**Product**
A folding quadcopter drone that sprays crops from a 10-litre tank.

**Who needs it and why**
- Contract sprayers who treat small, wet or steep fields that a tractor can't enter.
- They own the aircraft, fly them daily and pay for every repair. Crashes break arms and propellers.

**Work per flight**
- Carries 10 litres (10 kg) and flies for 12 minutes.
- Delivers 1 l/min at 1 bar; the spray circuit is rated for 4 bar.
- Outermost spray points at least 1.5 m apart.
- Full thrust at least 1.7 times the loaded weight, for gusts.

**Power**
- Runs at 44.4 V and draws at most 3.1 kW in a loaded hover, to suit field chargers.
- Uses the customers' lithium polymer packs: 44.4 V, 8 Ah, 15 C, 65 x 75 x 190 mm, 1.9 kg each. The number is open.

**Handling**
- 13 kg ready to fly without liquid, so that one person can lift it.
- Folds by hand, without tools, into 850 x 850 x 850 mm for a pick-up bed.
- Filler opening at least 50 mm clear, reached with the aircraft standing.
- Withstands a 3 g landing with a full tank, and 20 N pressed down on a spray point.

**Environment**
- Outdoors, in dust and pesticide mist, and rinsed daily.

**Repair**
- A broken propeller or complete arm is swapped at the field's edge with hand tools within 30 minutes.

**Business**
- 150 aircraft a year.
- Factory cost at most EUR 4,500 without packs.

The designer's answer:

## What has to be lifted

The mass target gives 23 kg at take-off. My first mass estimate is 14.9 kg without liquid, so I size for 24.9 kg: 24.9 x 9.81 / 4 = 61 N a rotor in a hover. A thrust of 1.7 times the weight asks for 104 N.

Other load cases:
- Landing: 3 g on the tank and packs.
- Handling: 20 N down on a spray point.
- Spraying: 10 l at 1 l/min takes 10 minutes, within the 12-minute flight.

## Layout choices

| Question | Chosen | Rejected | Why it loses |
|---|---|---|---|
| Rotor size | 762 mm (30 in) | 610 mm | Ideal hover power goes with 1/diameter: 3.1 x 762/610 = 3.9 kW |
| Packs | two in parallel | one | 355 Wh lasts under 8 min, even with 1.9 kg less to lift |
| Body | two plates, 42 mm apart | one 3.5 mm plate | 54 N m on a 68 mm wide lobe gives 390 MPa, above the yield of 6061-T6 |
| Arm fold | sideways, on an upright pin | downward | The pods would hang 511 - 428 - 46 = 37 mm above the mud |
| Spray points | folding boom | under the motors | Motors stand only 957 mm apart |
| Tank | between the legs | on the roof | Spills would run over the electronics |

The packs stand upright in cradles, 213 mm either side of the middle, so they balance each other. The filler neck stands out at the tail, clear of the body.

## Rotors and drives

Each rotor needs an estimated 2.2 N m at 2900 rpm in a hover. It gives about 118 N for 4.2 N m at 4000 rpm. A bought 100 rpm/V outrunner is rated at 3.4 N m and peaks at 6, so it drives the propeller directly and there is no gearbox to repair. Full thrust exceeds the continuous rating and is for gusts only. Two 12 x 24 x 6 mm bearings carry the shaft.

Shaft power in a hover is 4 x 2.2 x 304 = 2.7 kW. Pump, lamps and electronics take about 70 W, so motors and controllers must reach about 88 % efficiency to stay within 3.1 kW.

## Arms that fold and still carry thrust

At full thrust the arm tube sees 118 N x 375 mm = 44 N m where it leaves its socket. A 30 x 28 mm carbon tube has a section modulus of 639 mm³, so the stress is 69 MPa. A 20 x 18 mm tube, as on the legs, would bend 3.6 times as far.

The socket's tongue sits between two 5.5 mm jaws. Thrust presses it against the jaws, and the lock only stops sideways swing. At the middle of the hinge block's screws the moment is 118 N x 461 mm = 54.4 N m. The block passes it to the plates as a couple: 54.4 N m / 43.75 mm = 1.24 kN in each plate, through six M3 screws.

Two nested disc springs press friction washers with 2000 N. With a friction coefficient of 0.2, two faces and a 6 mm mean radius, the drag is about 5 N m, or 12 N at the motor. A folded arm stays where it is put, and the drag also slightly exceeds the motor's 4.2 N m reaction, so that torque alone doesn't rattle the lock.

The lock bolt bears 12 mm from the pivot, so 4.2 N m loads it with at most 350 N. Its spring gives 8 N at home and 15 N drawn.

## Propellers that come off whole

An unbalanced propeller shakes the aircraft, so it is balanced on the bench and changed as a unit. Four M4 screws lie beside the hub's bridge and can be reached with the blades on.

The blades pivot 42 mm from the shaft. A blade pulls an estimated 2.2 kN at 4000 rpm. Its eye has (18 - 10) x 8 + (28 - 18) x 6 = 124 mm² of net section, hence 18 MPa. Each bolt is drawn tight on a steel sleeve and the blade turns on the sleeve, so tightening the bolt doesn't change the blade's drag.

## Tank, boom and spray line

The tank hangs from the four legs by one M4 screw each. At 3 g, 11.7 kg with the pump and meter puts 86 N on each. All 20 inserts sit in blind bosses, so no screw pierces the wall.

Two nozzles of 0.5 l/min at 1 bar give the required flow. They stand 874 mm from the middle, just outside the rotors' 855 mm reach. When spread, each boom half lies in a saddle 68 mm beyond its pivot. A 20 N push 608 mm out puts 20 x 608 / 68 = 179 N on the saddle and 20 x 540 = 10.8 N m in the 20 x 18 mm tube, or 40 MPa.

## Materials and processes at 150 a year

| Pieces | Material | Process | What it asks of the shape |
|---|---|---|---|
| Body plates | aluminium 6061-T6 | laser cut | flat, 2 and 1.5 mm |
| Hinges, sockets, pods, hubs, clamps | aluminium 6061-T6 | milled, anodised | inside corners with a cutter's radius |
| Pivot pins, lock bolts, blade sleeves, boom pins | stainless steel 303 | turned | round, with few cross holes |
| Blades, skid tees | PA6-GF30 | injection moulded | parting lands, draft |
| Tank | HDPE | rotation moulded | even 2.5 mm wall; threaded necks welded on |
| Canopy | ASA | vacuum formed | 3° draft |
| Housings, edge strips, boom fittings | PA12 | nylon powder printing | no draft needed |
| Boom cheeks, platform, meter plate | phenolic laminate | routed | flat |
| Battery cradles | aluminium 5052-H32 | laser cut, bent | 1.5 mm bend radius |
| Arms, legs, skids, boom | carbon tube | bought, cut | clamped |

The cost aim decides the body plates: aluminium instead of carbon sheet, for about 0.3 kg more. It also decides the printed brackets, which need no moulds. Tools are justified for 1,200 tee halves and 600 blades of each hand a year.

## Current and leads

A loaded hover draws 70 A, or 35 A a pack. Full thrust draws 180 A: 90 A through each pack's 150 A plug, and up to 45 A through each arm's 60 A plug. A 90 A plug would have no margin, and an 80 A fuse could open in a gust. So each pack has a 125 A fuse, and silicone leads of 8 AWG, 6.3 mm thick, which that fuse still protects.

The arm leads run through hinge and arm tube, with nylon liners of 12 mm bore in the holes of hinge block, socket and pod. A loop in the body has 45 mm to spare, of which folding draws about 30 mm. Pump, meter and status lamp part at sealed plugs outside the body. Hoses are 8 mm push-fit.

## Build and service

1. Build each arm aside, with motor and controller.
2. Fit board, electronics, leg sockets and arms to the lower plate, then close the upper plate and canopy.
3. Add legs, the tank with its pump, boom, skids and cradles.
4. Fit the balanced propellers last.

To change an arm, take off the canopy (four screws, two camera plugs and the status lamp's plug), open the pod, unplug and draw back the leads, then loosen the side screw that locks the pivot pin and unscrew the pin. The body plates stay closed. A bare tube is a bench job, because it is riveted at both ends.

## Check against the brief

The release waits for three answers: how far to clear the ground of people, whether the packs' plugs and leads can be changed, and the buyer's on the 13 kg. It also waits for the costing and for a guard against the loss of a pack.

| Target | Verdict |
|---|---|
| 10 litres | To be tested; estimated 10.6 l to the filler's lip |
| 12 minutes | To be tested; 710 Wh / 3.1 kW = 13.7 min to empty, so 12 min uses 87 % |
| 44.4 V, 3.1 kW | Voltage met, two 44.4 V packs in parallel; power to be tested, needs 88 % drive efficiency |
| Customers' packs | Size met, 65 x 75 mm in a cradle 71 x 79 mm inside; voltage met at 44.4 V, two per aircraft; to be checked whether their plugs and leads can be changed for 150 A plugs and 8 AWG |
| 1 l/min at 1 bar | To be tested; nozzles rated 0.5 l/min each at 1 bar, pump's flow to be confirmed |
| 4 bar | To be tested; pump rated 4 bar, elbow and tee 10 bar |
| Spray points 1.5 m apart | Met, 1.75 m |
| Thrust 1.7 times weight | To be tested; 472 / 244 = 1.9 with charged packs, less as they drain |
| 13 kg | **Missed**, estimated 14.9 kg; carbon body plates would save only 0.3 kg. Question to the buyer: may the packs be lifted separately, which leaves 14.9 - 2 x 1.9 = 11.1 kg? |
| Folded 850 mm cube | Met on outline: 742 mm wide, about 740 long with the blades folded, and 720 high; blade clearance to the folded boom to be tried. No tools needed: arm locks and boom pins have hand knobs |
| Filler 50 mm | Met, 63 mm; the mouth opens upward behind the body, about 380 mm above the ground |
| 3 g landing | To be tested |
| 20 N on a spray point | Tube at 40 MPa; printed fittings to be tested |
| Mist and rinsing | To be tested; foam seals, potted speed controllers, IP67 pump |
| Swap in 30 minutes | To be tested |
| EUR 4,500 | Not costed, prices to be summed before release; served by aluminium plates and printed brackets |

Weak spots:
- If one pack drops out in a gust, the other is asked for 180 A. That is more than its own 15 x 8 = 120 A, its fuse and its plug are rated for, and the aircraft can fall. A hover's 70 A it carries alone, long enough to land. This stays open: the flight controller sees only the packs' shared voltage. It needs a current sensor on each pack and a thrust limit that keeps the remaining one under 120 A; neither is in the model yet.
- The aircraft can't hold itself level on three rotors. The flight controller is set to keep it over ground cleared of people, and to stop the other rotors when one fails, which it tells from a tilt that it can't correct. How far to clear is still missing: it has to be worked out from speed and height.
- There is no wired stop. The radio disarms the motors, and pulling both pack plugs isolates the aircraft. Those plugs lie behind the running rotors, so the flight controller is set to land and disarm by itself when the radio falls silent, and each speed controller stops when its signal does. Both stops are tried on every aircraft before its propellers go on.

design.py (build123d, millimetres) builds the pieces and their assembly, and ends with product, the parts list, where each made piece names the folder of its shop programs. Its other words: bodies: what moves as one, the first standing still; joins: how the copies of a body hold; joints: a tree, each at 0 in the pose drawn; stops: copies that meet at the end of a range; springs: their two ends; cables: drawn only; order: each copy with the way it comes from, and how far; show: about six seconds of the product at work; bends: pressed aside as the other moves; carries: the load of its use; yearly: how many are made in a year; spec: the ratings, loads, sizes and flows of such a product; drives: what moves each axis; tools: tool points with their payload; balances: it walks, flies, swims or balances. Part 1 of 4:

FILE: design.py
"""Folding 10-litre spraying quadcopter: four direct-drive rotors, a tank between the legs, a two-nozzle boom."""

import functools
import math

from build123d import *


# Screws: those in tapped metal are set with medium thread lock, those through the canopy have a nylon patch, and the nuts a nylon insert
PITCH = {3: 0.5, 4: 0.7, 5: 0.8, 7: 0.75, 8: 1.25}  # M7 is fine, to set the arms' drag
CLEAR = {3: 3.4, 4: 4.5, 5: 5.5}
SLIT, SAW_D, SAW_OFFSET = 1.5, 40, 26.5  # clamp slits, the saw whose round end they show, and its distance from a 20 mm tube's axis
LEAD_IN, DRAFT, PRESS = 0.5, 3, 0.02

# Centre body
PLATE, UPPER_T = 2, 1.5
DECK_Z, BODY_H = 490, 42  # top of the lower plate, and the room between the plates
UNDER_Z, UPPER_Z = DECK_Z - PLATE, DECK_Z + BODY_H
LOWER_X, LOWER_Y, LOWER_LOBE, LOWER_REACH = 161, 132, 34, 254
UPPER_X, UPPER_Y, UPPER_LOBE, UPPER_REACH = 156, 127, 20, 240
HATCH_X, HATCH_Y, PORT_AT, PORT_D = 78, 84, (122, 42), 36  # openings in the upper plate
STANDOFF_X, STANDOFF_Y, STANDOFF_D = 32, 120, 6
STANDOFF_PLACES = [(STANDOFF_X, STANDOFF_Y), (104, STANDOFF_Y), (68, 92)]  # round each leg socket
POST_X, POST_Y, POST_W, POST_NOSE = 151, 55, 8, 10  # posts that take the canopy's screws
POST_SCREW_Z, PILLAR_THREAD, POST_THREAD = 506, 7, 11
GROMMET_Y, GROMMET_HOLE, GROMMET_BORE = 76, 25, 19  # filled with silicone round the leads
STRIP_HALF, STRIP_Z, STRIP_H = 75, 482, 11
ANTENNA_AT, ANTENNA_FOOT, ANTENNA_L, ANTENNA_DROOP = (-138, 30), 6, 50, 20

# Canopy
CANOPY_Z, CANOPY_X, CANOPY_Y, CANOPY_WALL, CANOPY_DRAFT = 485, 165, 136, 1.3, 3
SHOULDER_Z, SHOULDER_R = 546, 9
LOBE_HALF, LOBE_CUT, LOBE_REACH, LOBE_TIP, LOBE_RIM_Z = 40, 210, 283, 29, 533
ROOF_Z, CROWN_R = 579, 10
ROOF = [(-162, 548), (-140, 561), (-40, 573), (60, ROOF_Z), (136, ROOF_Z), (162, 544)]  # x, z from nose to tail
CROWN_SIDE = [(130, 541), (114, 558), (52, ROOF_Z)]  # y, z
CROWN_CORNER = [[(172, 544), (138, ROOF_Z)], [(184, 544), (140, ROOF_Z)]]  # along an arm and z, at the tail and the nose
WIRE_PORT_D, CAMERA_Z = 8, 502
SEAL_T, SEAL_OVER, SEAL_UNDER = 8, 1, 3.5  # foam that fills each lobe round its hinge, cut oversize at the canopy and at the block
HOUSING_X, HOUSING_HALF, HOUSING_TOP, CHIN_Z = 180, 86, 516, 468
LAMP_Y = 32
STATUS_AT, STATUS_TILT = (187, 0, 468), 25

# Arm hinge: x runs out along the arm from the block's front face, z from its middle
ARM_ANGLES = (45, 135, 225, 315)
HINGE_R, HINGE_Z = 257, DECK_Z + BODY_H / 2
BLOCK_L, BLOCK_HALF, JAW, BLOCK_WALL, POCKET_L = 70, 20, 5.5, 4, 23
BLOCK_WINDOWS, BLOCK_RIB = [(-68, -55), (-47, -25)], 6.5  # one on each side of the lobe's seal; half the rib that guides the lock
PIVOT, KNUCKLE_R, FOLD = (-8, 18), 8, 125
PIVOT_D, PIVOT_END_D, PIVOT_M, PIVOT_THREAD, PIVOT_SHOULDER, PIVOT_HEAD, PIVOT_KEY, PIVOT_PLAY = 8, 6, 7, (6.5, -3), 8, (13, 3.5), 5, 0.03
# Two nested disc springs press the upper jaw between friction washers with 2000 N: 5 N m, or 12 N at the motor, keeps an arm where it is put
FRICTION_T, THRUST_WASHER, ARM_DISC = 1, (17, 8.4, 1.6), (0.9, 0.1)  # a disc's thickness and its cone as fitted, 0.25 flatter than free
STOP_REACH, TONGUE_HALF, TONGUE_UNDER, HEEL_X = 16, 13, 1, -12
GUIDE_R, GUIDE_FROM = 10, 145  # the arm's leads wrap round the knuckle as it folds
BLOCK_SCREWS, BLOCK_SCREW_Y = (-62, -41, -21), 13
LOCK_D, LOCK_Z, LOCK_BACK, LOCK_TIP, LOCK_KNOB_X, LOCK_TRAVEL = 10, 8, -58.5, -15.5, -31, 8  # lock bolt
LOCK_PLAY, LOCK_NOSE, LOCK_NOTCH, LOCK_SEAT, LOCK_SPRING_END = 0.05, (1, 2.5), 10.2, -67.5, -35
LOCK_SPRING_D, LOCK_SPRING_ROOM, LOCK_SPRING_WIRE, LOCK_SPRING_FREE = 7, 7.4, 0.8, 42  # 8 N home and 15 N drawn
KNOB_D, KNOB_STEM, KNOB_REACH, KNOB_THREAD = 9, 5, 27, 7
SIDE_SCREW_Z, PIN_SCREW_L, DRAG_SCREW_L = -7, 6, 8
WIRE_WAY_D, WIRE_WAY_Z, POD_WAY_Z, LINER_D, LINER_BORE = 14.1, -6.5, -4.5, 14, 12  # nylon-lined ways for the arm's leads
DIHEDRAL, ARM_D, ARM_BORE, ARM_LENGTH = 6, 30, 28, 422
SLEEVE_D, SLEEVE_FROM, SLEEVE_TO, TUBE_SEAT, TUBE_RIVET, RIVET_HOLE = 36, 8, 47, 6, 18, 4.1
ARM_LUG_HALF, ARM_LUG_REACH, ARM_CLAMP_Z, ARM_CLAMP_X, ARM_SAW = 8, 25, -21.3, (34, 42), (38, -31)
FIT = 0.1  # play of a tube in its clamp, and of the tongue at each face

# Motor pod: z along the motor's axis from the arm tube's axis
POD_D, POD_WALL, POD_TOP, POD_BOTTOM, POD_DECK = 92, 1.5, 10, -18, 2
SADDLE_X, POD_END, POD_TUBE_SEAT = -70, -104, -48
POD_RIVET = -88  # from beneath through saddle and tube: it sets the rotor's axis
CAP_SCREWS, CAP_SCREW_Y, CAP_HALF, CAP_EAR, CAP_WAIST, SPLIT = (-99, -78), 21.5, 25.5, 6, 12, 0.5
COVER_T, COVER_FLOOR, COVER_RIM, COVER_BEVEL, COVER_SCREW_R, COVER_THREAD = 5.5, 1.5, 2, 4, 38.5, 8
FIN_H, FIN_T, FIN_STEP, FINS = 5, 2, 9, 6
LAMP_LEAD, PHASE_X = (-36, 7), -33
# The motor's leads lie in a loop each, so that they are plugged with the cover held off: its radius, each one's straight run and the angle of its plane
PHASE_LOOP_R, PHASE_LOOPS = 11, [(2, 10), (12, 160), (2, 170)]
MOTOR_D, MOTOR_TOP, MOTOR_SCREW_R = 89, 44, 20
STATOR_D, STATOR_Z, STATOR_H, SLOTS, POLES, AIR_GAP, MAGNET_T = 81, 19, 18, 36, 42, 0.5, 1.7
FLUX_RING_T, FLUX_RING_OVER = 1.3, 1  # the steel behind the magnets, and how far it overhangs each of their ends
SHAFT_D, BEARING_D, BEARING_W, BEARING_Z = 12, 24, 6, (13, 32)  # 6901 bearings
SHAFT_BORE, SHAFT_FLANGE, SHAFT_PILOT = (7, 31), (22, 1.5), 3

# Propeller: z from the motor's top
HUB_SCREW, HUB_SCREW_SEAT, HUB_SCREW_ROOM = (9, 15), 6.5, 7.5  # beside the bridge, so that a balanced propeller goes on and off as a whole
HUB_WAIST, HUB_FOOT, HUB_WEB, HUB_PAD, HUB_POST, HUB_END_R = (12, 20), 3, 8, 12, (22.5, 27, 12), 11
BLADE_PIVOT, ROOT_D, ROOT_T, ROOT_WEB, ROOT_L, BUSH_D, WASHER_D, WASHER_T, BRIDGE_T = 42, 28, 8, 6, 22, 10, 18, 1, 4
# Each blade's bolt is drawn tight on a steel sleeve; the blade turns on that in a bush, and a disc spring sets its drag at 0.4 N m
BLADE_SLEEVE_D, BLADE_SLEEVE_BORE, BLADE_SLEEVE_EDGE, BLADE_SLEEVE_SEAT, BLADE_DISC, BLADE_DISC_ROOM = 8, 5.2, 0.2, 1.7, (0.4, 0.5), 0.6
BRIDGE_Z, BRIDGE_HOLE = HUB_PAD + ROOT_T + 2 * WASHER_T + BLADE_DISC_ROOM, (14, 10)
BLADE_SLEEVE_L = BRIDGE_Z - HUB_PAD + 2 * BLADE_SLEEVE_SEAT
POST_CORNER_R, POST_SHORT = 2, 0.3
_dx, _dy = BLADE_PIVOT - HUB_POST[1] + POST_CORNER_R, HUB_POST[2] - POST_CORNER_R
BLADE_FOLD = 180 - math.degrees(math.atan2(_dy, _dx) + math.asin((ROOT_D / 2 + POST_CORNER_R) / math.hypot(_dx, _dy)))
BLADE_EDGE = 0.8
# From the pivot: station, leading edge, trailing edge, height of the leading edge, pitch angle, thickness
BLADE_ROWS = [(16, 13, -13, 0, 0, 5.7), (28, 13, -14, 0.5, 3, 5.8), (44, 15.5, -22, 2.5, 12, 5.6), (64, 21, -37, 4.5, 17, 5),
              (90, 25, -47, 6, 18, 4.5), (125, 25, -45, 7, 15, 4.2), (165, 23, -40, 8, 12.5, 3.8), (210, 20, -34, 9, 10.5, 3.4),
              (255, 17, -27, 10, 9, 2.9), (295, 14, -21, 11.5, 8, 2.4), (322, 9, -16, 12.5, 7, 2), (339, 0, -11, 12.5, 7, 1.5)]
ROTOR_ANGLES = (-66, 61, -88, -29)  # each hub against its arm

# Landing gear: z runs up a leg from the skid's axis, y outward
TUBE_D, TUBE_BORE = 20, 18
SKID_Y, SKID_HALF, SLEEVE_OD, SLEEVE_BORE, SLEEVE_IN, PLUG_T = 295, 345, 38, 19, 87, 3
SKID_Z, LEG_X, SPLAY = SLEEVE_OD / 2, 67, 21
LEG_TOP = (UNDER_Z - SKID_Z) / math.cos(math.radians(SPLAY))
LEG_FOOT, COLLAR_D, LUG_HALF, LUG_REACH, LUG_SCREW = 11, 25, 5, 20.5, 17
SOCKET_FOOT, SOCKET_L, SOCKET_WAY, SOCKET_SCREW, SOCKET_THREAD, SOCKET_CLAMP_Z = 13, 48, 17.5, (12, 6), 7, (-30, -42)
TEE_HALF, TEE_TOP, TEE_WALL, TEE_EAR, TEE_EAR_T, TEE_PIN, TEE_GAP = 19, 46, 3, (16.5, 38), 3.5, 19, 0.5
TANK_CLAMP_AT, TANK_CLAMP_L, TANK_CLAMP_FOOT, TANK_CLAMP_SCREW, TANK_CLAMP_Z = 335, 24, 16, 19, (8, -8)
SPARE_HOLES, CRUSH_D = (142, 166, 310, 372), 5  # up each leg
CLIP_AT, CLIP_H, CLIP_WALL, CLIP_MOUTH, CLIP_BORE = 445, 14, 1.6, 18, 19.7  # both clips face their folded boom

# Battery cradles
SHEET, BEND_R = 1.5, 1.5
PACK = (65, 75, 190)  # 44.4 V 8 Ah
PACK_Y, CRADLE_Z, CRADLE_HALF, STRAP_ROOM, PAD_T = 213, 79, 35.5, 2, 2
PANEL_H, PANEL_FLANGE, PANEL_SHELF, PANEL_LIP, PANEL_LIP_ANGLE, PANEL_HOLE_D, PANEL_HOLE_Z = 116, 17, 26, 9, 35, 48, 53
PANEL_SCREWS, PANEL_SCREW_IN = (14, 68), 10
EAR_FROM, EAR_TO, EAR_X, EAR_R, EAR_SCREWS = 174, 273, 77, 3, (192, 254)
STRAP_W, STRAP_T = 20, 1.5
PLUG_PLACES = [((-31, 112, 414), 15), ((20, -160, 402), -28)]  # far and near: middle, lean
PLUG_SIZE, PLUG_POLE, PACK_LEAD = (30, 14, 48), 7.5, 6.3  # a mated pair, its poles either side of the middle, and an 8 AWG silicone lead
BALANCE_PLACES = [(-4, 184, 330), (4, -184, 330)]

# Boom: y outward and z up for the bracket; z along the boom and y downward for what folds
BOOM_PIVOT, BOOM_RISE, BOOM_FOLD, BOOM_PIN_D = (290, 122), 15, 94, 8
CROSS_Z, CROSS_HALF, CROSS_CLAMPS, LEG_CLAMP_STEP = 112, 236.5, (190, 222), 14
CHEEK_GAP, CLAMP_T, CLAMP_HALF, CLAMP_SCREW, CLAMP_HOLE = 30, 5, 18, 14, 3.2
CHEEK = [(182, 92, 6), (230, 92, 20), (251, 86, 12), (282, 97, 20), (371, 119, 6), (362, 157, 6), (288, 139, 20), (266, 138, 20), (236, 132, 20), (182, 132, 6)]
BOOM_SOCKET_L, BOOM_SEAT, BOOM_DRAIN, BOOM_CLAMP_Z = 48, 9, 17, (31, 42)
REST_Z, REST_SCREWS, REST_SCREW_Y = (59, 77), (63.5, 72.5), 15.5
BOOM_KNOB_D, BOOM_KNOB_T, BOOM_KNOB_RELIEF = 24, 8, (8.5, 1.5)
BOOM_HEAD_D, BOOM_HEAD_T, BOOM_DOWEL, BOOM_DOWEL_R = 22, 3.5, (3, 5), 8  # a dowel in the head keeps the pin from turning
BOOM_TUBE_END, TIP_D, TIP_FROM, TIP_END, NOZZLE_AT = 510, 16, 476, 618, 608
TIE_Y, TIE_W, TIE_T = 14, 3.6, 1.1  # cable ties round the hose tee
LEAD_TIE_AT, LEAD_BUNDLE = (392, 440), 5  # up the tail legs
HOSE_D, HOSE_EYE_Y, NOZZLE_STEM_D, NOZZLE_DROP, NOZZLE_INLET = 8, 26, 12, 32, 12

# Tank: each outline is a run of corners, mirrored across the middle where it is a half
TANK_WALL, TANK_R, TANK_EDGE_R, TANK_TOP, TANK_BOTTOM = 2.5, 12, 6, 362, 188
TANK_SIDE = [(-80, TANK_BOTTOM), (-172, 280), (-162, TANK_TOP), (152, TANK_TOP), (174, 282), (172, 240), (106, TANK_BOTTOM)]  # x, z
TANK_FRONT = [(72, TANK_BOTTOM), (164, 296), (158, TANK_TOP)]  # y, z
TANK_CORNERS = [((-172, 110), (-128, 166)), ((108, 166), (174, 84))]  # x, y
TANK_STEP, GROOVE = (-136, 345), (40, 84)
WELL_Z, WELL_HALF, WELL_END, WELL_SLOPE = 302, 88, 112, 78  # the sunk middle of the roof, which drains over the nose and leaves 10.6 litres under the filler
NOSE_PANEL, TAIL_PANEL, PANEL_SLOPE = (236, 40, 13, 6), (214, 11, 42, 4), 35  # recesses in the underside: height of the middle, half length, half width, depth
SPARE_NOSE, SPARE_TAIL = (36, (214, 258)), (62, (214,))  # free inserts beside the recesses: y and heights
FILLER_AT, FILLER_TILT, FILLER_R, FILLER_HOLE, FILLER_THREAD, FILLER_PITCH = (234, 0, 362), 10, 52, 68, 90, 3
NECK_SLOPE, NECK_TOP = [(290, 334), (194, 252)], 371
SUMP_X, SUMP_HOLE, SUMP_THREAD, SUMP_PITCH = 72, 25, 42, 2
INSERT_HOLE, INSERT_FLANGE, INSERT_LIP, INSERT_L, BOSS_DEPTH = 5.8, 8, 1, 8.2, 10
PUMP_X, PUMP_SCREW, PUMP_Z, PUMP_HEAD_Y = -28, (33, 22), 158, (-60, -8)
INSERT_STRAY, PUMP_WASHER = 1.6, (9, 4.3, 0.8)  # wide holes and slots take up the moulding's scatter between inserts
METER_AT, METER_SCREWS, METER_D, METER_Z, METER_FIX, CARRIER_T = (72, -52), (26, 96), 22, 171, 7, 3
CUP_Y, CUP_W, CUP_X, CUP_Z, CUP_SCREW_Y, CUP_SCREW_Z = 72, 52, -152, 218, 11, 232

# Boards and modules
BOARD, BOARD_R, BOARD_T, BOARD_SCREW, BOARD_LIFT, PLATFORM_LIFT = (100, 80), 4, 2, (24, 18), 5, 15
BOARD_Z = DECK_Z + BOARD_LIFT
PLATFORM_Z = BOARD_Z + BOARD_T + PLATFORM_LIFT
ARM_OUTLET_Y, AUX_OUTLET_X, XT60, XT30 = 24, 26, (16, 8), (10, 5)
INLET_X, INLET_Y, INLET_PAD = (-17, -2), 31, 13  # plus and minus of each pack, side by side
MOUTH_X, MOUTH_Y = BOARD[0] / 2 + 2, BOARD[1] / 2 + 1  # of the sockets
XT60_PITCH, XT60_BACK, XT60_HOLE, INLET_HOLE = 7.2, 15.4, 2.7, 4.4  # AMASS XT60PW footprint, 8 AWG lead
XT30_PITCH, XT30_BACK, XT30_HOLE = 5, 14.1, 1.9  # AMASS XT30PW footprint
MODULE_X, GPS_X, GPS_R, MAST_H, TAPE = 122, 102, 28, 25, 1
FUSE, FUSE_AT, FUSE_SCREW, FUSE_STUD = (18, 60, 14), (-54, 72), 10, 22
LEAD_CLIP_X, LEAD_CLIP_D, LEAD_CLIP_T, LEAD_CLIP_SCREW = 84, 10, 1.2, 13
SIGNAL_PLUG, SIGNAL_IN, SIGNAL_OUT, BULLET, BULLET_IN, BULLET_OUT, IN_LINE = (6, 4), 4, 3, (4, 5.5), 8, 10, (9, 32)
SUPPLY_PLUG = (8.5, 4)  # JST GH of six poles


def sin(angle):
    return math.sin(math.radians(angle))


def cos(angle):
    return math.cos(math.radians(angle))


def tan(angle):
    return math.tan(math.radians(angle))


def polar(r, angle, centre=(0, 0)):
    return centre[0] + r * cos(angle), centre[1] + r * sin(angle)


def corners(x, y):
    return [(x, y), (-x, y), (-x, -y), (x, -y)]


X, Y, Z = Vector(1, 0, 0), Vector(0, 1, 0), Vector(0, 0, 1)
ADD, CUT, KEEP = Mode.ADD, Mode.SUBTRACT, Mode.INTERSECT


# Features
def outline(points):
    """A face through corners (x, y) or (x, y, radius)."""
    edges, ends = [], []
    for before, (x, y, *r), after in zip([points[-1], *points], points, [*points[1:], points[0]]):
        here = Vector(x, y)
        back, on = (Vector(*before[:2]) - here).normalized(), (Vector(*after[:2]) - here).normalized()
        half = back.get_angle(on) / 2
        run = r[0] / tan(half) if r else 0
        middle = here + (back + on).normalized() * (r[0] / sin(half) - r[0]) if run else None
        ends.append((here + back * run, middle, here + on * run))
    for (a, middle, b), (c, _, _) in zip(ends, ends[1:] + ends[:1]):
        if middle is not None:
            edges.append(Edge.make_three_point_arc(a, middle, b))
        if (c - b).length > 1e-6:
            edges.append(Edge.make_line(b, c))
    face = Face(Wire(edges))
    return face if face.normal_at().Z > 0 else -face


def box(x0, x1, y0, y1, r=0):
    return [(x0, y0, r), (x1, y0, r), (x1, y1, r), (x0, y1, r)]


def prism(points, start, end, plane=Plane.XY, mode=ADD):
    """Extrudes an outline from start to end along the plane's normal."""
    extrude(plane.offset(start) * outline(points), amount=end - start, dir=plane.z_dir, mode=mode)


def rod(at, way, d, length, mode=ADD):
    add(Solid.make_cylinder(d / 2, length, Plane(at, z_dir=way)), mode=mode)


def bore(at, way, d, depth, lead_in=0):
    rod(at, way, d, depth, CUT)
    if lead_in:
        add(Solid.make_cone(d / 2 + lead_in, d / 2, lead_in, Plane(at, z_dir=way)), mode=CUT)


def tapped(at, way, size, depth):
    """A blind thread with its core hole three pitches deeper."""
    bore(at, way, size, depth)
    bore(at, way, size - PITCH[size], depth + 3 * PITCH[size])


def turned(points, at=Location(), mode=ADD):
    """Revolves an outline of (radius, z) about the z axis of at."""
    add(at * Solid.revolve(Plane.XZ * outline(points), 360, Axis.Z), mode=mode)


def collar(d, half, reach, angle, r=4.2):
    """Section of a clamp collar: a circle with a lug toward angle."""
    with BuildSketch(mode=Mode.PRIVATE) as section:
        Circle(d / 2)
        Rectangle(reach, 2 * half, align=(Align.MIN, Align.CENTER))
        fillet([v for v in section.vertices() if abs(abs(v.Y) - half) < 1e-6 and v.X < reach - 1], r)
        fillet(section.vertices().group_by(Axis.X)[-1], 1)
    return section.sketch.face().rotate(Axis.Z, angle)


def saw_cut(plane, start, end):
    """The slit that the saw leaves while its centre runs from start to end in the plane."""
    with BuildSketch(mode=Mode.PRIVATE) as cut:
        SlotCenterPoint(((start[0] + end[0]) / 2, (start[1] + end[1]) / 2), end, SAW_D)
    extrude(plane * cut.sketch, amount=SLIT / 2, both=True, mode=CUT)


def clamp_screw_hole(at, way, half):
    """Clearance through the near half of a lug, M3 through the far half; at is the lug's middle."""
    bore(Vector(at) + way * half, -way, CLEAR[3], half)
    bore(at, -way, 3, half)


def facet(a, b, across, inside):
    """The plane through a and b along across, as (point, normal), looking away from inside."""
    a, normal = Vector(a), (Vector(b) - Vector(a)).cross(across).normalized()
    return a, normal if normal.dot(a - Vector(inside)) > 0 else -normal


def mirrored(facets):
    return facets + [(Vector(p.X, -p.Y, p.Z), Vector(n.X, -n.Y, n.Z)) for p, n in facets]


def faceted(facets, r, inset=0, core=None):
    """The convex body inside the facets with all its edges rounded to r, less inset all over."""
    core = core or Solid.make_box(2000, 2000, 2000, Plane((-1000, -1000, -1000)))
    for point, normal in facets:
        core = core.split(Plane(point - normal * r, z_dir=normal), Keep.BOTTOM)
    return core.offset_3d([], r - inset, kind=Kind.ARC) if r > inset else core


SIDE_VIEW = Plane((0, 0, 0), x_dir=X, z_dir=-Y)  # outlines in x and z; the normal is -y
END_VIEW = Plane.YZ  # outlines in y and z


# Canopy
def lobed(x, y, half, steps, inner_r, inset=0):
    """Plan of the centre body: a rectangle with a lobe toward each arm; steps are (reach, half width, corner radius)."""
    root = (half - inset) * math.sqrt(2)
    x, y, points = x - inset, y - inset, []
    for angle in ARM_ANGLES:
        first, last = (x, y) if angle % 180 == 45 else (y, x)
        side = [(u - inset * (k == len(steps) - 1), v - inset, r - inset) for k, (u, v, r) in enumerate(steps)]
        lobe = [(first * math.sqrt(2) - root / math.sqrt(2), inset - half, inner_r + inset), *[(u, -v, r) for u, v, r in side],
                *side[::-1], (last * math.sqrt(2) - root / math.sqrt(2), half - inset, inner_r + inset)]
        points += [(u * cos(angle) - v * sin(angle), u * sin(angle) + v * cos(angle), r) for u, v, r in lobe]
    return points


@functools.cache
def canopy_body(inset=0, below=0):
    middle = (0, 0, SHOULDER_Z)
    roof = [facet((a[0], 0, a[1]), (b[0], 0, b[1]), Y, middle) for a, b in zip(ROOF, ROOF[1:])]
    sides = [facet((0, *a), (0, *b), X, middle) for a, b in zip(CROWN_SIDE, CROWN_SIDE[1:])] + [(Vector(0, CROWN_SIDE[0][0] - 2, 0), Y)]
    for angle, corner in zip(ARM_ANGLES, CROWN_CORNER):
        sides.append(facet(*[(*polar(u, angle), z) for u, z in corner], Vector(*polar(1, angle + 90)), middle))
    ends = [(Vector(ROOF[-1][0] - 4, 0, 0), X), (Vector(ROOF[0][0] + 4, 0, 0), -X), (Vector(0, 0, CANOPY_Z + 20), -Z)]
    crown = faceted(roof + mirrored(sides) + ends, CROWN_R, inset)
    plan = lobed(CANOPY_X, CANOPY_Y, LOBE_HALF, [(LOBE_CUT + 8, LOBE_HALF, 60), (LOBE_REACH, LOBE_TIP, 18)], 6, inset - below * tan(CANOPY_DRAFT))
    with BuildPart(mode=Mode.PRIVATE) as body:
        extrude(Pos(0, 0, CANOPY_Z - below) * outline(plan), amount=SHOULDER_Z - inset - CANOPY_Z + below, taper=CANOPY_DRAFT)
        fillet(body.faces().sort_by(Axis.Z)[-1].edges(), SHOULDER_R - inset)
        add(crown)
    return body.part


def end_wall(z):
    """The plane of the canopy's tail wall at height z, with its z axis looking out."""
    return Pos(CANOPY_X - (z - CANOPY_Z) * tan(CANOPY_DRAFT), 0, z) * Rot(0, 90 - CANOPY_DRAFT, 0)


ENDS = [Location(), Rot(0, 0, 180)]
CANOPY_HOLES = [(end * end_wall(z) * Pos(0, y, 0), d) for end in ENDS
                for y, z, d in ((POST_Y, POST_SCREW_Z, CLEAR[4]), (-POST_Y, POST_SCREW_Z, CLEAR[4]), (0, CAMERA_Z, WIRE_PORT_D))]


def axis_of(place):
    return Plane(place).z_dir


def make_canopy():
    with BuildPart() as canopy:
        add(canopy_body())
        add(canopy_body(CANOPY_WALL, 10), mode=CUT)
        for angle in ARM_ANGLES:  # the hinges swing under the lobes
            prism(box(LOBE_CUT, LOBE_REACH + 10, -LOBE_HALF - 10, LOBE_HALF + 10), CANOPY_Z - 1, LOBE_RIM_Z, Plane(Rot(0, 0, angle)), CUT)
        for place, d in CANOPY_HOLES:
            bore(place.position + axis_of(place), -axis_of(place), d, CANOPY_WALL + 2)
    return canopy.part


def seal_arch():
    """Squeezed between the canopy's lobe and a hinge block with the upper plate; x runs across the arm."""
    top = SHOULDER_Z - CANOPY_WALL + SEAL_OVER
    low, high = (LOBE_HALF - CANOPY_WALL + SEAL_OVER - (z - CANOPY_Z) * tan(CANOPY_DRAFT) for z in (DECK_Z, top))
    half = [(BLOCK_HALF - SEAL_UNDER, BODY_H + UPPER_T - SEAL_UNDER), (BLOCK_HALF - SEAL_UNDER, 0), (low, 0), (high, top - DECK_Z, SHOULDER_R)]
    return half + [(-x, *rest) for x, *rest in half[::-1]]


def make_lobe_seal():
    with BuildPart() as seal:
        prism(seal_arch(), 0, SEAL_T)
    return seal.part


# Tank
LEG = Pos(0, SKID_Y, SKID_Z) * Rot(SPLAY, 0, 0)
SIDES = [Location(), Rot(0, 0, 180)]  # far, near
FILLER = Pos(FILLER_AT) * Rot(0, FILLER_TILT, 0)
SUMP = Pos(SUMP_X, 0, TANK_BOTTOM) * Rot(180, 0, 0)
GROOVE_FLOOR = TANK_CLAMP_FOOT + INSERT_LIP


def on_slope(foot, top, z, y=0):
    """A place at height z on the underside between two corners of the side view, with its z axis looking out."""
    run = (top[0] - foot[0]) / (top[1] - foot[1])
    return Pos(foot[0] + run * (z - foot[1]), y, z) * Rot(0, math.copysign(90, run) + math.degrees(math.atan(run)), 0)


NOSE, TAIL = TANK_SIDE[:2], TANK_SIDE[:-3:-1]
NOSE_SLOPE = on_slope(*NOSE, CUP_SCREW_Z)
CLAMP_INSERTS = [side * LEG * Pos(way * (LEG_X - TANK_CLAMP_SCREW), -GROOVE_FLOOR, TANK_CLAMP_AT) * Rot(-90, 0, 0) for side in SIDES for way in (1, -1)]
PUMP_INSERTS = [Pos(PUMP_X + x, y, TANK_BOTTOM) * Rot(180, 0, 0) for x, y in corners(*PUMP_SCREW)]
METER_INSERTS = [Pos(x, METER_AT[1], TANK_BOTTOM) * Rot(180, 0, 0) for x in METER_SCREWS]
CUP_INSERTS = [Pos(0, way * CUP_Y + y, 0) * NOSE_SLOPE for way in (1, -1) for y in (CUP_SCREW_Y, -CUP_SCREW_Y)]
SPARE_INSERTS = [on_slope(*slope, z, way * y) for slope, (y, heights) in ((NOSE, SPARE_NOSE), (TAIL, SPARE_TAIL)) for z in heights for way in (1, -1)]
INSERTS = CLAMP_INSERTS + PUMP_INSERTS + METER_INSERTS + CUP_INSERTS + SPARE_INSERTS


def sharp_edges(solid):
    sides = {}
    for face in solid.faces():
        for edge in face.edges():
            sides.setdefault(edge, []).append(face.normal_at(edge @ 0.5))
    return ShapeList(edge for edge, normals in sides.items() if normals[0].get_angle(normals[-1]) > 8)


def recess(place, half_x, half_y, depth, slope, inset):
    """What a recess with a floor of these sizes takes out under the place, grown by inset."""
    walls = [(Vector(*polar(half, angle), -depth), Vector(*polar(sin(slope), angle), -cos(slope))) for half, angle in zip((half_x, half_y) * 2, range(0, 360, 90))]
    return place * faceted([(Z * -depth, -Z), (Z * 30, Z), *walls], TANK_EDGE_R, -inset)


@functools.cache
def tank_body(inset=0):
    middle = (0, 0, 290)
    ring = [facet((a[0], 0, a[1]), (b[0], 0, b[1]), Y, middle) for a, b in zip(TANK_SIDE, TANK_SIDE[1:] + TANK_SIDE[:1])]
    flanks = [facet((0, *a), (0, *b), X, middle) for a, b in zip(TANK_FRONT, TANK_FRONT[1:])]
    flanks += [facet((*a, middle[2]), (*b, middle[2]), Z + X * lean, middle) for (a, b), lean in zip(TANK_CORNERS, (0.08, -0.25))]
    filler = Plane(FILLER)
    with BuildPart(mode=Mode.PRIVATE) as core:
        r = FILLER_R - TANK_R
        prism([(-140, -r - 14), (r, -r, r - 0.5), (r, r, r - 0.5), (-140, r + 14)], -150, 30, filler)
    with BuildPart(mode=Mode.PRIVATE) as neck:
        add(faceted([(Vector(TANK_SIDE[3][0] - 26, 0, 0), -X), (Vector(0, 0, 236), -Z), (Vector(0, 0, NECK_TOP + 20), Z),
                     facet(*[(x, 0, z) for x, z in NECK_SLOPE], Y, FILLER_AT)], TANK_R, inset, core.solid()))
        for top in (filler, Plane.XY.offset(NECK_TOP)):  # flat out to a small round, so that the spigot's whole flange is welded
            split(bisect_by=top.offset(-inset), keep=Keep.BOTTOM)
        fillet(sharp_edges(neck.part), TANK_EDGE_R - inset)
    with BuildPart(mode=Mode.PRIVATE) as body:
        add(faceted(ring + mirrored(flanks), TANK_R, inset))
        x, z = TANK_STEP  # the nose is lower than the back
        prism([(x - 50, z - inset), (x - 8 + inset / 2, z - inset, 8 + inset), (x + 22 + inset / 2, z + 40 - inset), (x - 50, z + 40)], -200, 200, SIDE_VIEW, CUT)
        for side in SIDES:  # a groove for each leg
            for way in (1, -1):
                a, b, floor = GROOVE[0] - inset * 0.4, GROOVE[1] + inset * 0.4, -GROOVE_FLOOR - inset
                groove = [(a - 30, floor + 30), (a, floor, 6 + inset), (b, floor, 6 + inset), (b + 30, floor + 30)]
                prism([(way * x, *rest) for x, *rest in groove], 250, 420, Plane(side * LEG), CUT)
        add(neck.part)
        fillet(sharp_edges(body.part).filter_by_position(Axis.X, -200, -110), TANK_EDGE_R - inset)
        fillet(sharp_edges(body.part).filter_by_position(Axis.X, -110, 110), TANK_EDGE_R - inset)
        fillet(sharp_edges(body.part), TANK_EDGE_R + inset)
        add(recess(Pos(WELL_END - 200, 0, TANK_TOP), 200, WELL_HALF, TANK_TOP - WELL_Z, WELL_SLOPE, inset), mode=CUT)
        for slope, (z, *sizes) in ((NOSE, NOSE_PANEL), (TAIL, TAIL_PANEL)):
            add(recess(on_slope(*slope, z), *sizes, PANEL_SLOPE, inset), mode=CUT)
        fillet(sharp_edges(body.part), TANK_EDGE_R - inset)
        r, depth = INSERT_HOLE / 2 + inset, BOSS_DEPTH + inset
        for place in INSERTS:  # pins in the mould, round which the wall closes unbroken
            turned([(0, 0), (r, 0), (r, -depth, inset), (0, -depth)], place, CUT)
    return body.part


def make_tank():
    with BuildPart() as tank:
        add(tank_body())
        add(tank_body(TANK_WALL), mode=CUT)
        for place, d in ((FILLER, FILLER_HOLE), (SUMP, SUMP_HOLE)):
            bore(place.position + axis_of(place), -axis_of(place), d, TANK_WALL + 2)
    return tank.part


# Propeller blade
def blade_section(x, lead, trail, height, angle, thick, hand):
    """A cambered section with a short upright land at each edge, where the mould parts."""
    chord, full = lead - trail, max(0.0, 1 - x / 60)
    skins = []
    for side in (1, -1):
        points = []
        for k in range(9):
            s = (1 - math.cos(math.pi * k / 8)) / 2
            foil = 2.6 * math.sqrt(s) * (1 - s) * (1 - full) + math.sqrt(max(4 * s * (1 - s), 0)) * full
            camber = 0.14 * chord * s * (1 - s) * (1 - full) * min(angle / 7, 1)
            points.append(Vector(x, hand * (lead - s * chord), height - s * chord * tan(angle) + camber + side * (BLADE_EDGE + (thick - BLADE_EDGE) * foil) / 2))
        skins.append(points[::side])
    top, under = skins
    return Wire([Edge.make_spline(top, parameters=list(range(9))), Edge.make_line(top[-1], under[0]),
                 Edge.make_spline(under, parameters=list(range(9))), Edge.make_line(under[-1], top[0])])


def blade(hand):
    with BuildPart() as part:
        with BuildSketch(Plane.XY.offset(-ROOT_WEB / 2)) as root:
            Circle(ROOT_D / 2)
            Rectangle(ROOT_L, ROOT_D, align=(Align.MIN, Align.CENTER))
            fillet(root.vertices().group_by(Axis.X)[-1], 2)
        extrude(amount=ROOT_WEB)
        rod((0, 0, -ROOT_T / 2), Z, WASHER_D, ROOT_T)  # a boss round the bush
        add(Solid.make_loft([blade_section(*row, hand) for row in BLADE_ROWS]))
        bore((0, 0, -ROOT_T), Z, BUSH_D - 0.04, 2 * ROOT_T)
    return part.part


def make_blade_ccw():
    return blade(1)


def make_blade_cw():
    return blade(-1)


# Centre body
ARMS = [Rot(0, 0, angle) * Pos(HINGE_R, 0, HINGE_Z) for angle in ARM_ANGLES]
LEGS = [side * Pos(way * LEG_X, 0, 0) * LEG for side in SIDES for way in (1, -1)]
SOCKET_FACE = Rot(-SPLAY, 0, 0)
LEG_SOCKETS = [leg * Pos(0, 0, LEG_TOP) for leg in LEGS]
SOCKET_HOLES = [socket * SOCKET_FACE * Pos(x, y, 0) for socket in LEG_SOCKETS for x, y in corners(*SOCKET_SCREW)]
STANDOFFS = [spot for place in STANDOFF_PLACES for spot in corners(*place)]
PILLARS = STANDOFFS + corners(POST_X, POST_Y)
FUSES = [Pos(FUSE_AT[0], way * FUSE_AT[1], DECK_Z) for way in (1, -1)]
FUSE_HOLES = [fuse * Pos(0, y, 0) for fuse in FUSES for y in (FUSE_SCREW, -FUSE_SCREW)]
LEAD_CLIPS = [Pos(x, y, DECK_Z) * Rot(0, 0, math.copysign(90, -y)) for x, y in corners(LEAD_CLIP_X, ARM_OUTLET_Y)]
LEAD_CLIP_HOLES = [clip * Pos(LEAD_CLIP_SCREW, 0, 0) for clip in LEAD_CLIPS]
ANTENNAS = [Pos(ANTENNA_AT[0], way * ANTENNA_AT[1], UNDER_Z) * Rot(0, 0, way * 90) for way in (1, -1)]
BLOCK_HOLES = [arm * Pos(x, y, 0) for arm in ARMS for x in BLOCK_SCREWS for y in (BLOCK_SCREW_Y, -BLOCK_SCREW_Y)]


def plan_of(places):
    return [(place.position.X, place.position.Y) for place in places]


def make_lower_plate():
    with BuildPart() as plate:
        with BuildSketch():
            add(outline(lobed(LOWER_X, LOWER_Y, LOWER_LOBE, [(LOWER_REACH, LOWER_LOBE, 12)], 8)))
            for d, spots in ((CLEAR[3], plan_of(BLOCK_HOLES + SOCKET_HOLES + FUSE_HOLES) + PILLARS + corners(*BOARD_SCREW)), (CLEAR[4], plan_of(LEAD_CLIP_HOLES)),
                             (ANTENNA_FOOT + 0.2, plan_of(ANTENNAS)), (GROMMET_HOLE, [(0, GROMMET_Y), (0, -GROMMET_Y)])):
                with Locations(spots):
                    Circle(d / 2, mode=CUT)
        extrude(amount=PLATE)
    return plate.part


def make_upper_plate():
    with BuildPart() as plate:
        with BuildSketch():
            add(outline(lobed(UPPER_X, UPPER_Y, UPPER_LOBE, [(UPPER_REACH, UPPER_LOBE, 3)], 3)))
            RectangleRounded(2 * HATCH_X, 2 * HATCH_Y, 30, mode=CUT)
            with Locations(corners(*PORT_AT)):
                Circle(PORT_D / 2, mode=CUT)
            with Locations(plan_of(BLOCK_HOLES) + PILLARS):
                Circle(CLEAR[3] / 2, mode=CUT)
        extrude(amount=UPPER_T)
    return plate.part


def make_compass_mast():
    """Lifts the compass under the canopy's crown, away from the power leads."""
    with BuildPart() as mast:
        turned([(5, 0), (18, 0), (18, 1.5), (6.5, 1.5, 3), (6.5, MAST_H - 1.5, 3), (18, MAST_H - 1.5), (18, MAST_H), (5, MAST_H)])
    return mast.part


def make_platform():
    with BuildPart() as platform:
        with BuildSketch():
            RectangleRounded(84, 2 * BOARD_SCREW[1] + 12, 5)
            with Locations(corners(*BOARD_SCREW)):
                Circle(CLEAR[3] / 2, mode=CUT)
        extrude(amount=PLATE)
    return platform.part


def make_standoff():
    with BuildPart() as standoff:
        rod((0, 0, 0), Z, STANDOFF_D, BODY_H)
        tapped((0, 0, 0), Z, 3, PILLAR_THREAD)
        tapped((0, 0, BODY_H), -Z, 3, PILLAR_THREAD)
    return standoff.part


POST = Pos(POST_X, 0, DECK_Z)
POST_FACE = POST.inverse() * end_wall(POST_SCREW_Z) * Pos(0, 0, -CANOPY_WALL)


def make_canopy_post():
    with BuildPart() as post:
        half, (low, high) = POST_W / 2, [(POST_FACE * Pos(x, 0, 0)).position for x in (POST_NOSE / 2, -POST_NOSE / 2)]
        prism([(-half, 0), (half, 0), (half, low.Z, 5.2), (low.X, low.Z), (high.X, high.Z), (half, high.Z, 5.2), (half, BODY_H), (-half, BODY_H)], -half, half, SIDE_VIEW)
        tapped((0, 0, 0), Z, 3, PILLAR_THREAD)
        tapped((0, 0, BODY_H), -Z, 3, PILLAR_THREAD)
        tapped(POST_FACE.position, -axis_of(POST_FACE), 4, POST_THREAD)
    return post.part


def make_edge_strip():
    """A channel under the plate's side that takes the canopy's rim."""
    with BuildPart() as strip:
        rim, inner, top = CANOPY_Y + 0.4, CANOPY_Y - CANOPY_WALL - 1, STRIP_Z + STRIP_H
        prism([(inner, STRIP_Z), (rim + 3, STRIP_Z, 2), (rim + 2, top, 1), (rim, top), (rim, CANOPY_Z - 0.5), (inner, CANOPY_Z - 0.5)], -STRIP_HALF, STRIP_HALF, END_VIEW)
        prism([(-STRIP_HALF, STRIP_Z - 1), (STRIP_HALF, STRIP_Z - 1), (STRIP_HALF - 3, top + 0.5, 5), (3 - STRIP_HALF, top + 0.5, 5)], -rim - 5, 0, SIDE_VIEW, KEEP)
        prism(box(-STANDOFF_X - 10, STANDOFF_X + 10, STANDOFF_Y - 7, inner + 0.5, 0), STRIP_Z, CANOPY_Z - 0.5)
        prism(box(-STANDOFF_X - 10, STANDOFF_X + 10, STANDOFF_Y - 7, LOWER_Y, 0), CANOPY_Z - 0.5, UNDER_Z)
        for x in (STANDOFF_X, -STANDOFF_X):
            bore((x, STANDOFF_Y, STRIP_Z), Z, CLEAR[3], 10)
    return strip.part


WALL = end_wall(CAMERA_Z)
ON_WALL = Plane(WALL * Rot(0, 0, 90))  # x across the body, y up the wall
HOUSING_T, HOUSING_SKIN, CAMERA_W, CAMERA_LENS_D, LAMP_D = HOUSING_X - CANOPY_X + 1, 2.5, 14, 12, 8


def housing(chin):
    """The camera and lamp housing on an end wall: a tray with screw bosses, a camera seat and two lamp holes."""
    low, high, half, floor = CANOPY_Z - CAMERA_Z, HOUSING_TOP - CAMERA_Z, HOUSING_HALF, HOUSING_T - HOUSING_SKIN
    with BuildPart() as part:
        prism([(-half, low, 4), (half, low, 4), (half - 12, high, 12), (12 - half, high, 12)], 0, HOUSING_T, ON_WALL)
        fillet(part.faces().sort_by(Axis.X)[-1].edges(), 3)
        if chin:
            prism([(-62, CANOPY_Z + 3), (-50, CHIN_Z, 10), (50, CHIN_Z, 10), (62, CANOPY_Z + 3)], CANOPY_X + 1, HOUSING_X + 2, END_VIEW)
            prism([(-58, CANOPY_Z - 2), (-50, CHIN_Z, 10), (50, CHIN_Z, 10), (58, CANOPY_Z - 2)], CANOPY_X - 14, CANOPY_X + 1, END_VIEW)
            prism([(-53, CANOPY_Z), (-48, CHIN_Z + HOUSING_SKIN, 7), (48, CHIN_Z + HOUSING_SKIN, 7), (53, CANOPY_Z)], CANOPY_X - 12, HOUSING_X - 1, END_VIEW, CUT)
        else:  # a tab for the status lamp
            prism(box(-9, 9, -10, 10, 3), -3, 0, Plane(STATUS))
            prism([(CANOPY_X + 4, CANOPY_Z + 2), (HOUSING_X - 2, CANOPY_Z + 2), (STATUS_AT[0] + 1, STATUS_AT[2] + 7), (STATUS_AT[0] - 4, STATUS_AT[2] - 4)], -2, 2, SIDE_VIEW)
        prism([(4 - half, low + 3, 2), (half - 4, low + 3, 2), (half - 14, high - 3, 9), (14 - half, high - 3, 9)], -3, floor, ON_WALL, CUT)
        prism(box(-CAMERA_W / 2 - 2, CAMERA_W / 2 + 2, -CAMERA_W / 2 - 2, CAMERA_W / 2 + 2), floor - 4, floor, ON_WALL)
        prism(box(-CAMERA_W / 2 - 0.2, CAMERA_W / 2 + 0.2, -CAMERA_W / 2 - 0.2, CAMERA_W / 2 + 0.2), 0, floor, ON_WALL, CUT)
        bore(WALL.position, axis_of(WALL), CAMERA_LENS_D + 0.4, HOUSING_T + 3)
        for way in (1, -1):
            bore(WALL.position + Y * way * LAMP_Y, axis_of(WALL), LAMP_D + 0.3, HOUSING_T + 3)
            boss = end_wall(POST_SCREW_Z) * Pos(0, way * POST_Y, 0)
            rod(boss.position, axis_of(boss), 12, floor)
            bore(boss.position, axis_of(boss), CLEAR[4], HOUSING_T)
            bore((boss * Pos(0, 0, HOUSING_SEAT)).position, axis_of(boss), 8.2, HOUSING_T)
    return part.part


HOUSING_SEAT = HOUSING_T - 2
STATUS = Pos(STATUS_AT) * Rot(0, 90 + STATUS_TILT, 0)


def make_nose_housing():
    return housing(True)


def make_tail_housing():
    return housing(False)


def make_power_board():
    with BuildPart() as board:
        with BuildSketch():
            RectangleRounded(*BOARD, BOARD_R)
            with Locations(corners(*BOARD_SCREW)):
                Circle(1.6, mode=CUT)
            with Locations([(x, way * INLET_Y) for x in INLET_X for way in (1, -1)]):
                Circle(INLET_HOLE / 2, mode=CUT)
            with Locations(corners(MOUTH_X - XT60_BACK, ARM_OUTLET_Y)), GridLocations(0, XT60_PITCH, 1, 2):
                Circle(XT60_HOLE / 2, mode=CUT)
            with Locations([(AUX_OUTLET_X, way * (MOUTH_Y - XT30_BACK)) for way in (1, -1)]), GridLocations(XT30_PITCH, 0, 2, 1):
                Circle(XT30_HOLE / 2, mode=CUT)
        extrude(amount=BOARD_T)
    return board.part


# Arm hinge
TUBE_AXIS = Rot(0, -DIHEDRAL, 0)
ALONG_ARM = Plane(TUBE_AXIS * Rot(0, 90, 0) * Rot(0, 0, 90))  # x across the arm, y up, z out along it
GAP_HALF = BODY_H / 2 - JAW
KNUCKLE_TOP = GAP_HALF - FRICTION_T
DISC_Z = BODY_H / 2 + FRICTION_T + THRUST_WASHER[2]
PIVOT_TOP, PIVOT_FOOT = DISC_Z + 2 * ARM_DISC[0] + ARM_DISC[1], 0.5 - BODY_H / 2  # under the pin's head, and its lower end
PIVOT_SEAT, PIVOT_TAP = KNUCKLE_TOP - PIVOT_THREAD[0] + 1.5, KNUCKLE_TOP - PIVOT_THREAD[1] + 1.5  # depths in the knuckle


def make_hinge_block():
    half, inner = BODY_H / 2, BLOCK_HALF - BLOCK_WALL
    with BuildPart() as block:
        with BuildSketch(Plane.XY.offset(-half)) as plan:
            stop = polar(STOP_REACH, FOLD, PIVOT)
            add(outline([(-BLOCK_L, -BLOCK_HALF, 3), (0, -BLOCK_HALF, 1), (0, PIVOT[1]), PIVOT, (*stop, 0.8),
                         (stop[0] - 3.5, stop[1] - 2, 1), (stop[0] - 3.5, BLOCK_HALF, 3.2), (-BLOCK_L, BLOCK_HALF, 3)]))
            with Locations(PIVOT):
                Circle(KNUCKLE_R)
            fillet(plan.vertices().sort_by_distance((*polar(KNUCKLE_R, FOLD, PIVOT), 0))[0], 2.7)
        extrude(amount=BODY_H)
        prism(box(-inner, inner, -GAP_HALF, GAP_HALF, 3.2), -POCKET_L, 1, END_VIEW, CUT)  # room for the tongue
        prism(box(-POCKET_L, 10, -GAP_HALF, GAP_HALF, 3.2), -BLOCK_HALF - 15, 0, SIDE_VIEW, CUT)  # gap for the knuckle
        for x0, x1 in BLOCK_WINDOWS:
            prism(box(x0, x1, -GAP_HALF, 0, 3.2), -BLOCK_HALF - 1, BLOCK_HALF + 1, SIDE_VIEW, CUT)
            for way in (1, -1):
                prism(box(x0, x1, 2, GAP_HALF, 3.2), *sorted((way * BLOCK_RIB, way * (BLOCK_HALF + 1))), SIDE_VIEW, CUT)
        for z0, z1 in ((GAP_HALF + 1.5, half), (-half, -GAP_HALF - 1.5)):  # lightening pockets under the plates
            prism(box(-BLOCK_L + 3, -POCKET_L + 4, -9, 9, 4.2), z0, z1, mode=CUT)
        r = KNOB_STEM / 2
        prism(box(LOCK_KNOB_X - LOCK_TRAVEL - r, LOCK_KNOB_X + r, LOCK_Z - 2.7, LOCK_Z + 2.7, 2.7), -8, 8, SIDE_VIEW, CUT)
        bore((-POCKET_L, 0, LOCK_Z), -X, LOCK_D, -POCKET_L - LOCK_SEAT)
        bore((-BLOCK_L, 0, WIRE_WAY_Z), X, WIRE_WAY_D, BLOCK_L - POCKET_L)
        bore((*PIVOT, half), -Z, PIVOT_D, JAW, LEAD_IN)
        bore((*PIVOT, -half), Z, PIVOT_END_D, JAW)
        bore((PIVOT[0], -BLOCK_HALF, SIDE_SCREW_Z), Y, 4, BLOCK_WALL)
        for x in BLOCK_SCREWS:
            for y, way in corners(BLOCK_SCREW_Y, 1):
                bore((x, y, way * half), -Z * way, 3, JAW + 2)
    return block.part

def make_arm_socket():
    """The tongue's plate takes the lock in an open notch; beneath it the leads pass between the knuckle's round guide and the heel, and no edge sweeps them."""
    r, tongue, tail = SLEEVE_D / 2, GAP_HALF - FIT, -POCKET_L + 0.5
    swing, flank, way = PIVOT[1] + TONGUE_HALF, TONGUE_HALF, PIVOT[1] - GUIDE_R
    corner = (tail, PIVOT[1] - math.sqrt(swing ** 2 - (tail - PIVOT[0]) ** 2))
    guide, blend = polar(GUIDE_R, GUIDE_FROM, PIVOT), polar(KNUCKLE_R, GUIDE_FROM - math.degrees(math.acos(KNUCKLE_R / GUIDE_R)), PIVOT)
    with BuildPart() as socket:
        with BuildSketch(Plane.XY.offset(-tongue)) as plan:
            with BuildLine():
                Polyline((PIVOT[0], -flank), (4, -flank), (4, r), PIVOT, blend, guide, (tail, flank), corner)
                RadiusArc(corner, (PIVOT[0], -flank), -swing)
            make_face()
            with Locations(PIVOT):
                Circle(KNUCKLE_R)
            fillet(plan.vertices().sort_by_distance((*polar(KNUCKLE_R, 0, PIVOT), 0))[0], 3.2)
            add(outline(box(tail - 5, LOCK_TIP + 2, -LOCK_NOTCH / 2, LOCK_NOTCH / 2, 3.2)), mode=CUT)
        extrude(amount=2 * tongue)
        with BuildSketch(Plane.XY.offset(-tongue)):
            add(outline([(tail - 1, -r), (HEEL_X, -r), (HEEL_X, -way, 2.4), (0, -way, 3.2), (0, way, 3.2), (PIVOT[0], way), PIVOT, guide, (tail - 1, guide[1])]))
            with Locations(PIVOT):
                Circle(GUIDE_R, mode=CUT)
        extrude(amount=tongue + TONGUE_UNDER, mode=CUT)
        flange = BODY_H / 2 - 1
        prism([(0, -r), (SLEEVE_FROM + 4, -r), (SLEEVE_FROM + 4, r), (3, r), (0, r - 3)], -flange, flange)
        prism(box(-30, 30, -30, 30), SLEEVE_FROM, SLEEVE_TO, ALONG_ARM, CUT)
        extrude(ALONG_ARM.offset(SLEEVE_FROM) * collar(SLEEVE_D - 0.4, ARM_LUG_HALF, ARM_LUG_REACH, -90), amount=SLEEVE_TO - SLEEVE_FROM)
        keel = Plane(TUBE_AXIS * Rot(90, 0, 0))
        prism([(-SLEEVE_FROM, -30), (ARM_CLAMP_X[0] - 12, -30), (ARM_CLAMP_X[0] - 6, -19, 4.2), (-SLEEVE_FROM, -19)], -r - 1, r + 1, keel, CUT)
        bore(ALONG_ARM.offset(SLEEVE_TO).origin, -ALONG_ARM.z_dir, ARM_D + FIT, SLEEVE_TO - TUBE_SEAT, LEAD_IN)
        saw_cut(keel, ARM_SAW, (SLEEVE_TO + 25, ARM_SAW[1]))
        for x in ARM_CLAMP_X:
            clamp_screw_hole((TUBE_AXIS * Pos(x, 0, ARM_CLAMP_Z)).position, -Y, ARM_LUG_HALF + 1)
        bore((TUBE_AXIS * Pos(TUBE_RIVET, -r, 0)).position, Y, RIVET_HOLE, SLEEVE_D)
        bore((tail, 0, WIRE_WAY_Z), X, WIRE_WAY_D, TUBE_SEAT + 4 - tail)
        prism([(tail - 1, way - 0.2), (0, way - 0.2, 3.2), (0, 30), (tail - 1, 30)], KNUCKLE_TOP, tongue, mode=CUT)  # seat of the friction washer
        bore((*PIVOT, KNUCKLE_TOP), -Z, PIVOT_D, PIVOT_SEAT, LEAD_IN)
        tapped((*PIVOT, KNUCKLE_TOP), -Z, PIVOT_M, PIVOT_TAP)
        bore((*PIVOT, tongue), -Z, PIVOT_END_D, 2 * tongue)
        bore((PIVOT[0], PIVOT[1] + KNUCKLE_R, SIDE_SCREW_Z), -Y, 4, KNUCKLE_R)
    return socket.part


def make_pivot_pin():
    """Runs in both jaws; it is screwed into the knuckle until the arm drags, and the side screw locks it there."""
    with BuildPart() as pin:
        r, end, crest, (head, high), step = (PIVOT_D - PIVOT_PLAY) / 2, (PIVOT_END_D - PIVOT_PLAY) / 2, PIVOT_M / 2, PIVOT_HEAD, PIVOT_THREAD[1]
        top = PIVOT_TOP + high
        turned([(0, PIVOT_FOOT), (end - LEAD_IN, PIVOT_FOOT), (end, PIVOT_FOOT + LEAD_IN), (end, step), (crest, step + crest - end), (crest, PIVOT_SHOULDER), (r, PIVOT_SHOULDER + r - crest),
                (r, PIVOT_TOP), (head / 2, PIVOT_TOP), (head / 2, top), (0, top)])
        hexagon(PIVOT_KEY, PIVOT_TOP, top, CUT)
    return pin.part


def disc_spring(t, cone):
    """DIN 2093, 16 x 8.2."""
    with BuildPart() as disc:
        turned([(8, 0), (8, t), (4.1, t + cone), (4.1, cone)])
    return disc.part


def make_lock_bolt():
    """Hollow at the back for its spring, so that it has a long guide."""
    with BuildPart() as bolt:
        r, length, room, deep = (LOCK_D - LOCK_PLAY) / 2, LOCK_TIP - LOCK_BACK, LOCK_SPRING_ROOM / 2, LOCK_SPRING_END - LOCK_BACK
        turned([(0, deep), (room, deep), (room, 0), (r - LEAD_IN, 0), (r, LEAD_IN), (r, length - LOCK_NOSE[1]), (r - LOCK_NOSE[0], length), (0, length)])
        bore((0, -r, LOCK_KNOB_X - LOCK_BACK), Y, KNOB_STEM, LOCK_D)
    return bolt.part


def make_lock_knob():
    """From the head at z = 0 to the threaded tip, which meets its fellow's in the bolt."""
    with BuildPart() as knob:
        r, stem = KNOB_D / 2, KNOB_STEM / 2
        turned([(0, 0), (r - 0.5, 0), (r, 0.5), (r, 5), (stem, 8), (stem, KNOB_REACH - 0.5), (stem - 0.5, KNOB_REACH), (0, KNOB_REACH)])
    return knob.part


def tube(d, inside, length, cross_holes=()):
    """Cross holes are (station, diameter), along y."""
    with BuildPart() as part:
        with BuildSketch():
            Circle(d / 2)
            Circle(inside / 2, mode=CUT)
        extrude(amount=length)
        for z, size in cross_holes:
            bore((0, -d, z), Y, size, 2 * d)
    return part.part


ARM_TUBE_L = ARM_LENGTH + POD_TUBE_SEAT - TUBE_SEAT


def make_arm_tube():
    with BuildPart() as arm:
        add(tube(ARM_D, ARM_BORE, ARM_TUBE_L, [(TUBE_RIVET - TUBE_SEAT, RIVET_HOLE)]))
        bore((0, 0, ARM_LENGTH + POD_RIVET - TUBE_SEAT), X, RIVET_HOLE, ARM_D)
    return arm.part


# Motor pod
COVER_SCREWS = [polar(COVER_SCREW_R, angle) for angle in (50, 130, 230, 310)]
MOTOR_SCREWS = [polar(MOTOR_SCREW_R, angle) for angle in ARM_ANGLES]
CAP_HOLES = [(x, y) for x in CAP_SCREWS for y in (CAP_SCREW_Y, -CAP_SCREW_Y)]


def pod_room(wall):
    with BuildSketch(mode=Mode.PRIVATE) as room:
        Circle(POD_D / 2 - wall)
        for x, y in COVER_SCREWS:  # bosses for the cover's screws
            with Locations(Pos(x, y) * Rot(0, 0, math.degrees(math.atan2(y, x))) * Pos(5, 0)):
                SlotCenterToCenter(10, 7, mode=CUT)
        fillet([v for v in room.vertices() if math.hypot(v.X, v.Y) > POD_D / 2 - wall - 0.01 and abs(v.Y) > 1], 4.2)
    return room.sketch


def waist_ears():
    """Takes the clamp's ears back to the collar between their two screws."""
    middle = sum(CAP_SCREWS) / 2
    for way in (1, -1):
        prism(box(middle - CAP_WAIST / 2, middle + CAP_WAIST / 2, *sorted((way * (SLEEVE_D / 2 + 0.5), way * 2 * CAP_HALF)), 4.2), -SLEEVE_D, SLEEVE_D, mode=CUT)


def make_motor_pod():
    r = SLEEVE_D / 2
    with BuildPart() as pod:
        with BuildSketch(Plane.XY.offset(POD_BOTTOM)) as plan:
            Circle(POD_D / 2)
            with Locations((POD_TUBE_SEAT / 2, 0)):
                Rectangle(-POD_TUBE_SEAT, SLEEVE_D + 1)
            fillet(plan.vertices().filter_by_position(Axis.X, POD_TUBE_SEAT + 1, -1), 6.5)
        extrude(amount=r - POD_BOTTOM)
        prism(box(-POD_D / 2 + 8, POD_D, -POD_D, POD_D), POD_TOP, r, mode=CUT)
        bore((0, 0, POD_TOP), Z, POD_D + 1, r)
        prism([(-r - 0.5, -3), (r + 0.5, -3), (r + 0.5, r, 12), (-r - 0.5, r, 12)], SADDLE_X, POD_TUBE_SEAT, END_VIEW)
        with BuildSketch(END_VIEW.offset(POD_END)):
            Circle(r - 0.2)
            add(outline([(-CAP_HALF, 0), (-CAP_HALF, -CAP_EAR - 1), polar(r - 0.2, 230), polar(r - 0.2, 310), (CAP_HALF, -CAP_EAR - 1), (CAP_HALF, 0)]))
            add(outline(box(-30, 30, -SPLIT, 30)), mode=CUT)
        extrude(amount=POD_TUBE_SEAT - POD_END)
        for way in (1, -1):
            prism([(SADDLE_X - 3, way * 30), (SADDLE_X - 3, way * (r + 0.5), 4.2), (POD_TUBE_SEAT + 0.01, way * (r + 0.5)), (POD_TUBE_SEAT + 0.01, way * 30)], -r, 0, mode=CUT)
        waist_ears()
        bore((POD_END, 0, 0), X, ARM_D + FIT, POD_TUBE_SEAT - POD_END)
        extrude(Pos(0, 0, POD_BOTTOM) * pod_room(POD_WALL), amount=POD_TOP - POD_DECK - POD_BOTTOM, mode=CUT)
        bore((POD_TUBE_SEAT, 0, POD_WAY_Z), X, WIRE_WAY_D, 14)
        bore((POD_RIVET, 0, 0), -Z, RIVET_HOLE, r)
        bore((0, 0, POD_TOP), -Z, BEARING_D, POD_DECK)
        bore((PHASE_X, 0, POD_TOP), -Z, 12, POD_DECK)
        for x, y in MOTOR_SCREWS:
            bore((x, y, POD_TOP), -Z, CLEAR[4], POD_DECK)
        for x, y in COVER_SCREWS:
            tapped((x, y, POD_BOTTOM), Z, 3, COVER_THREAD)
        for x, y in CAP_HOLES:
            bore((x, y, 0), -Z, 3, r)
    return pod.part
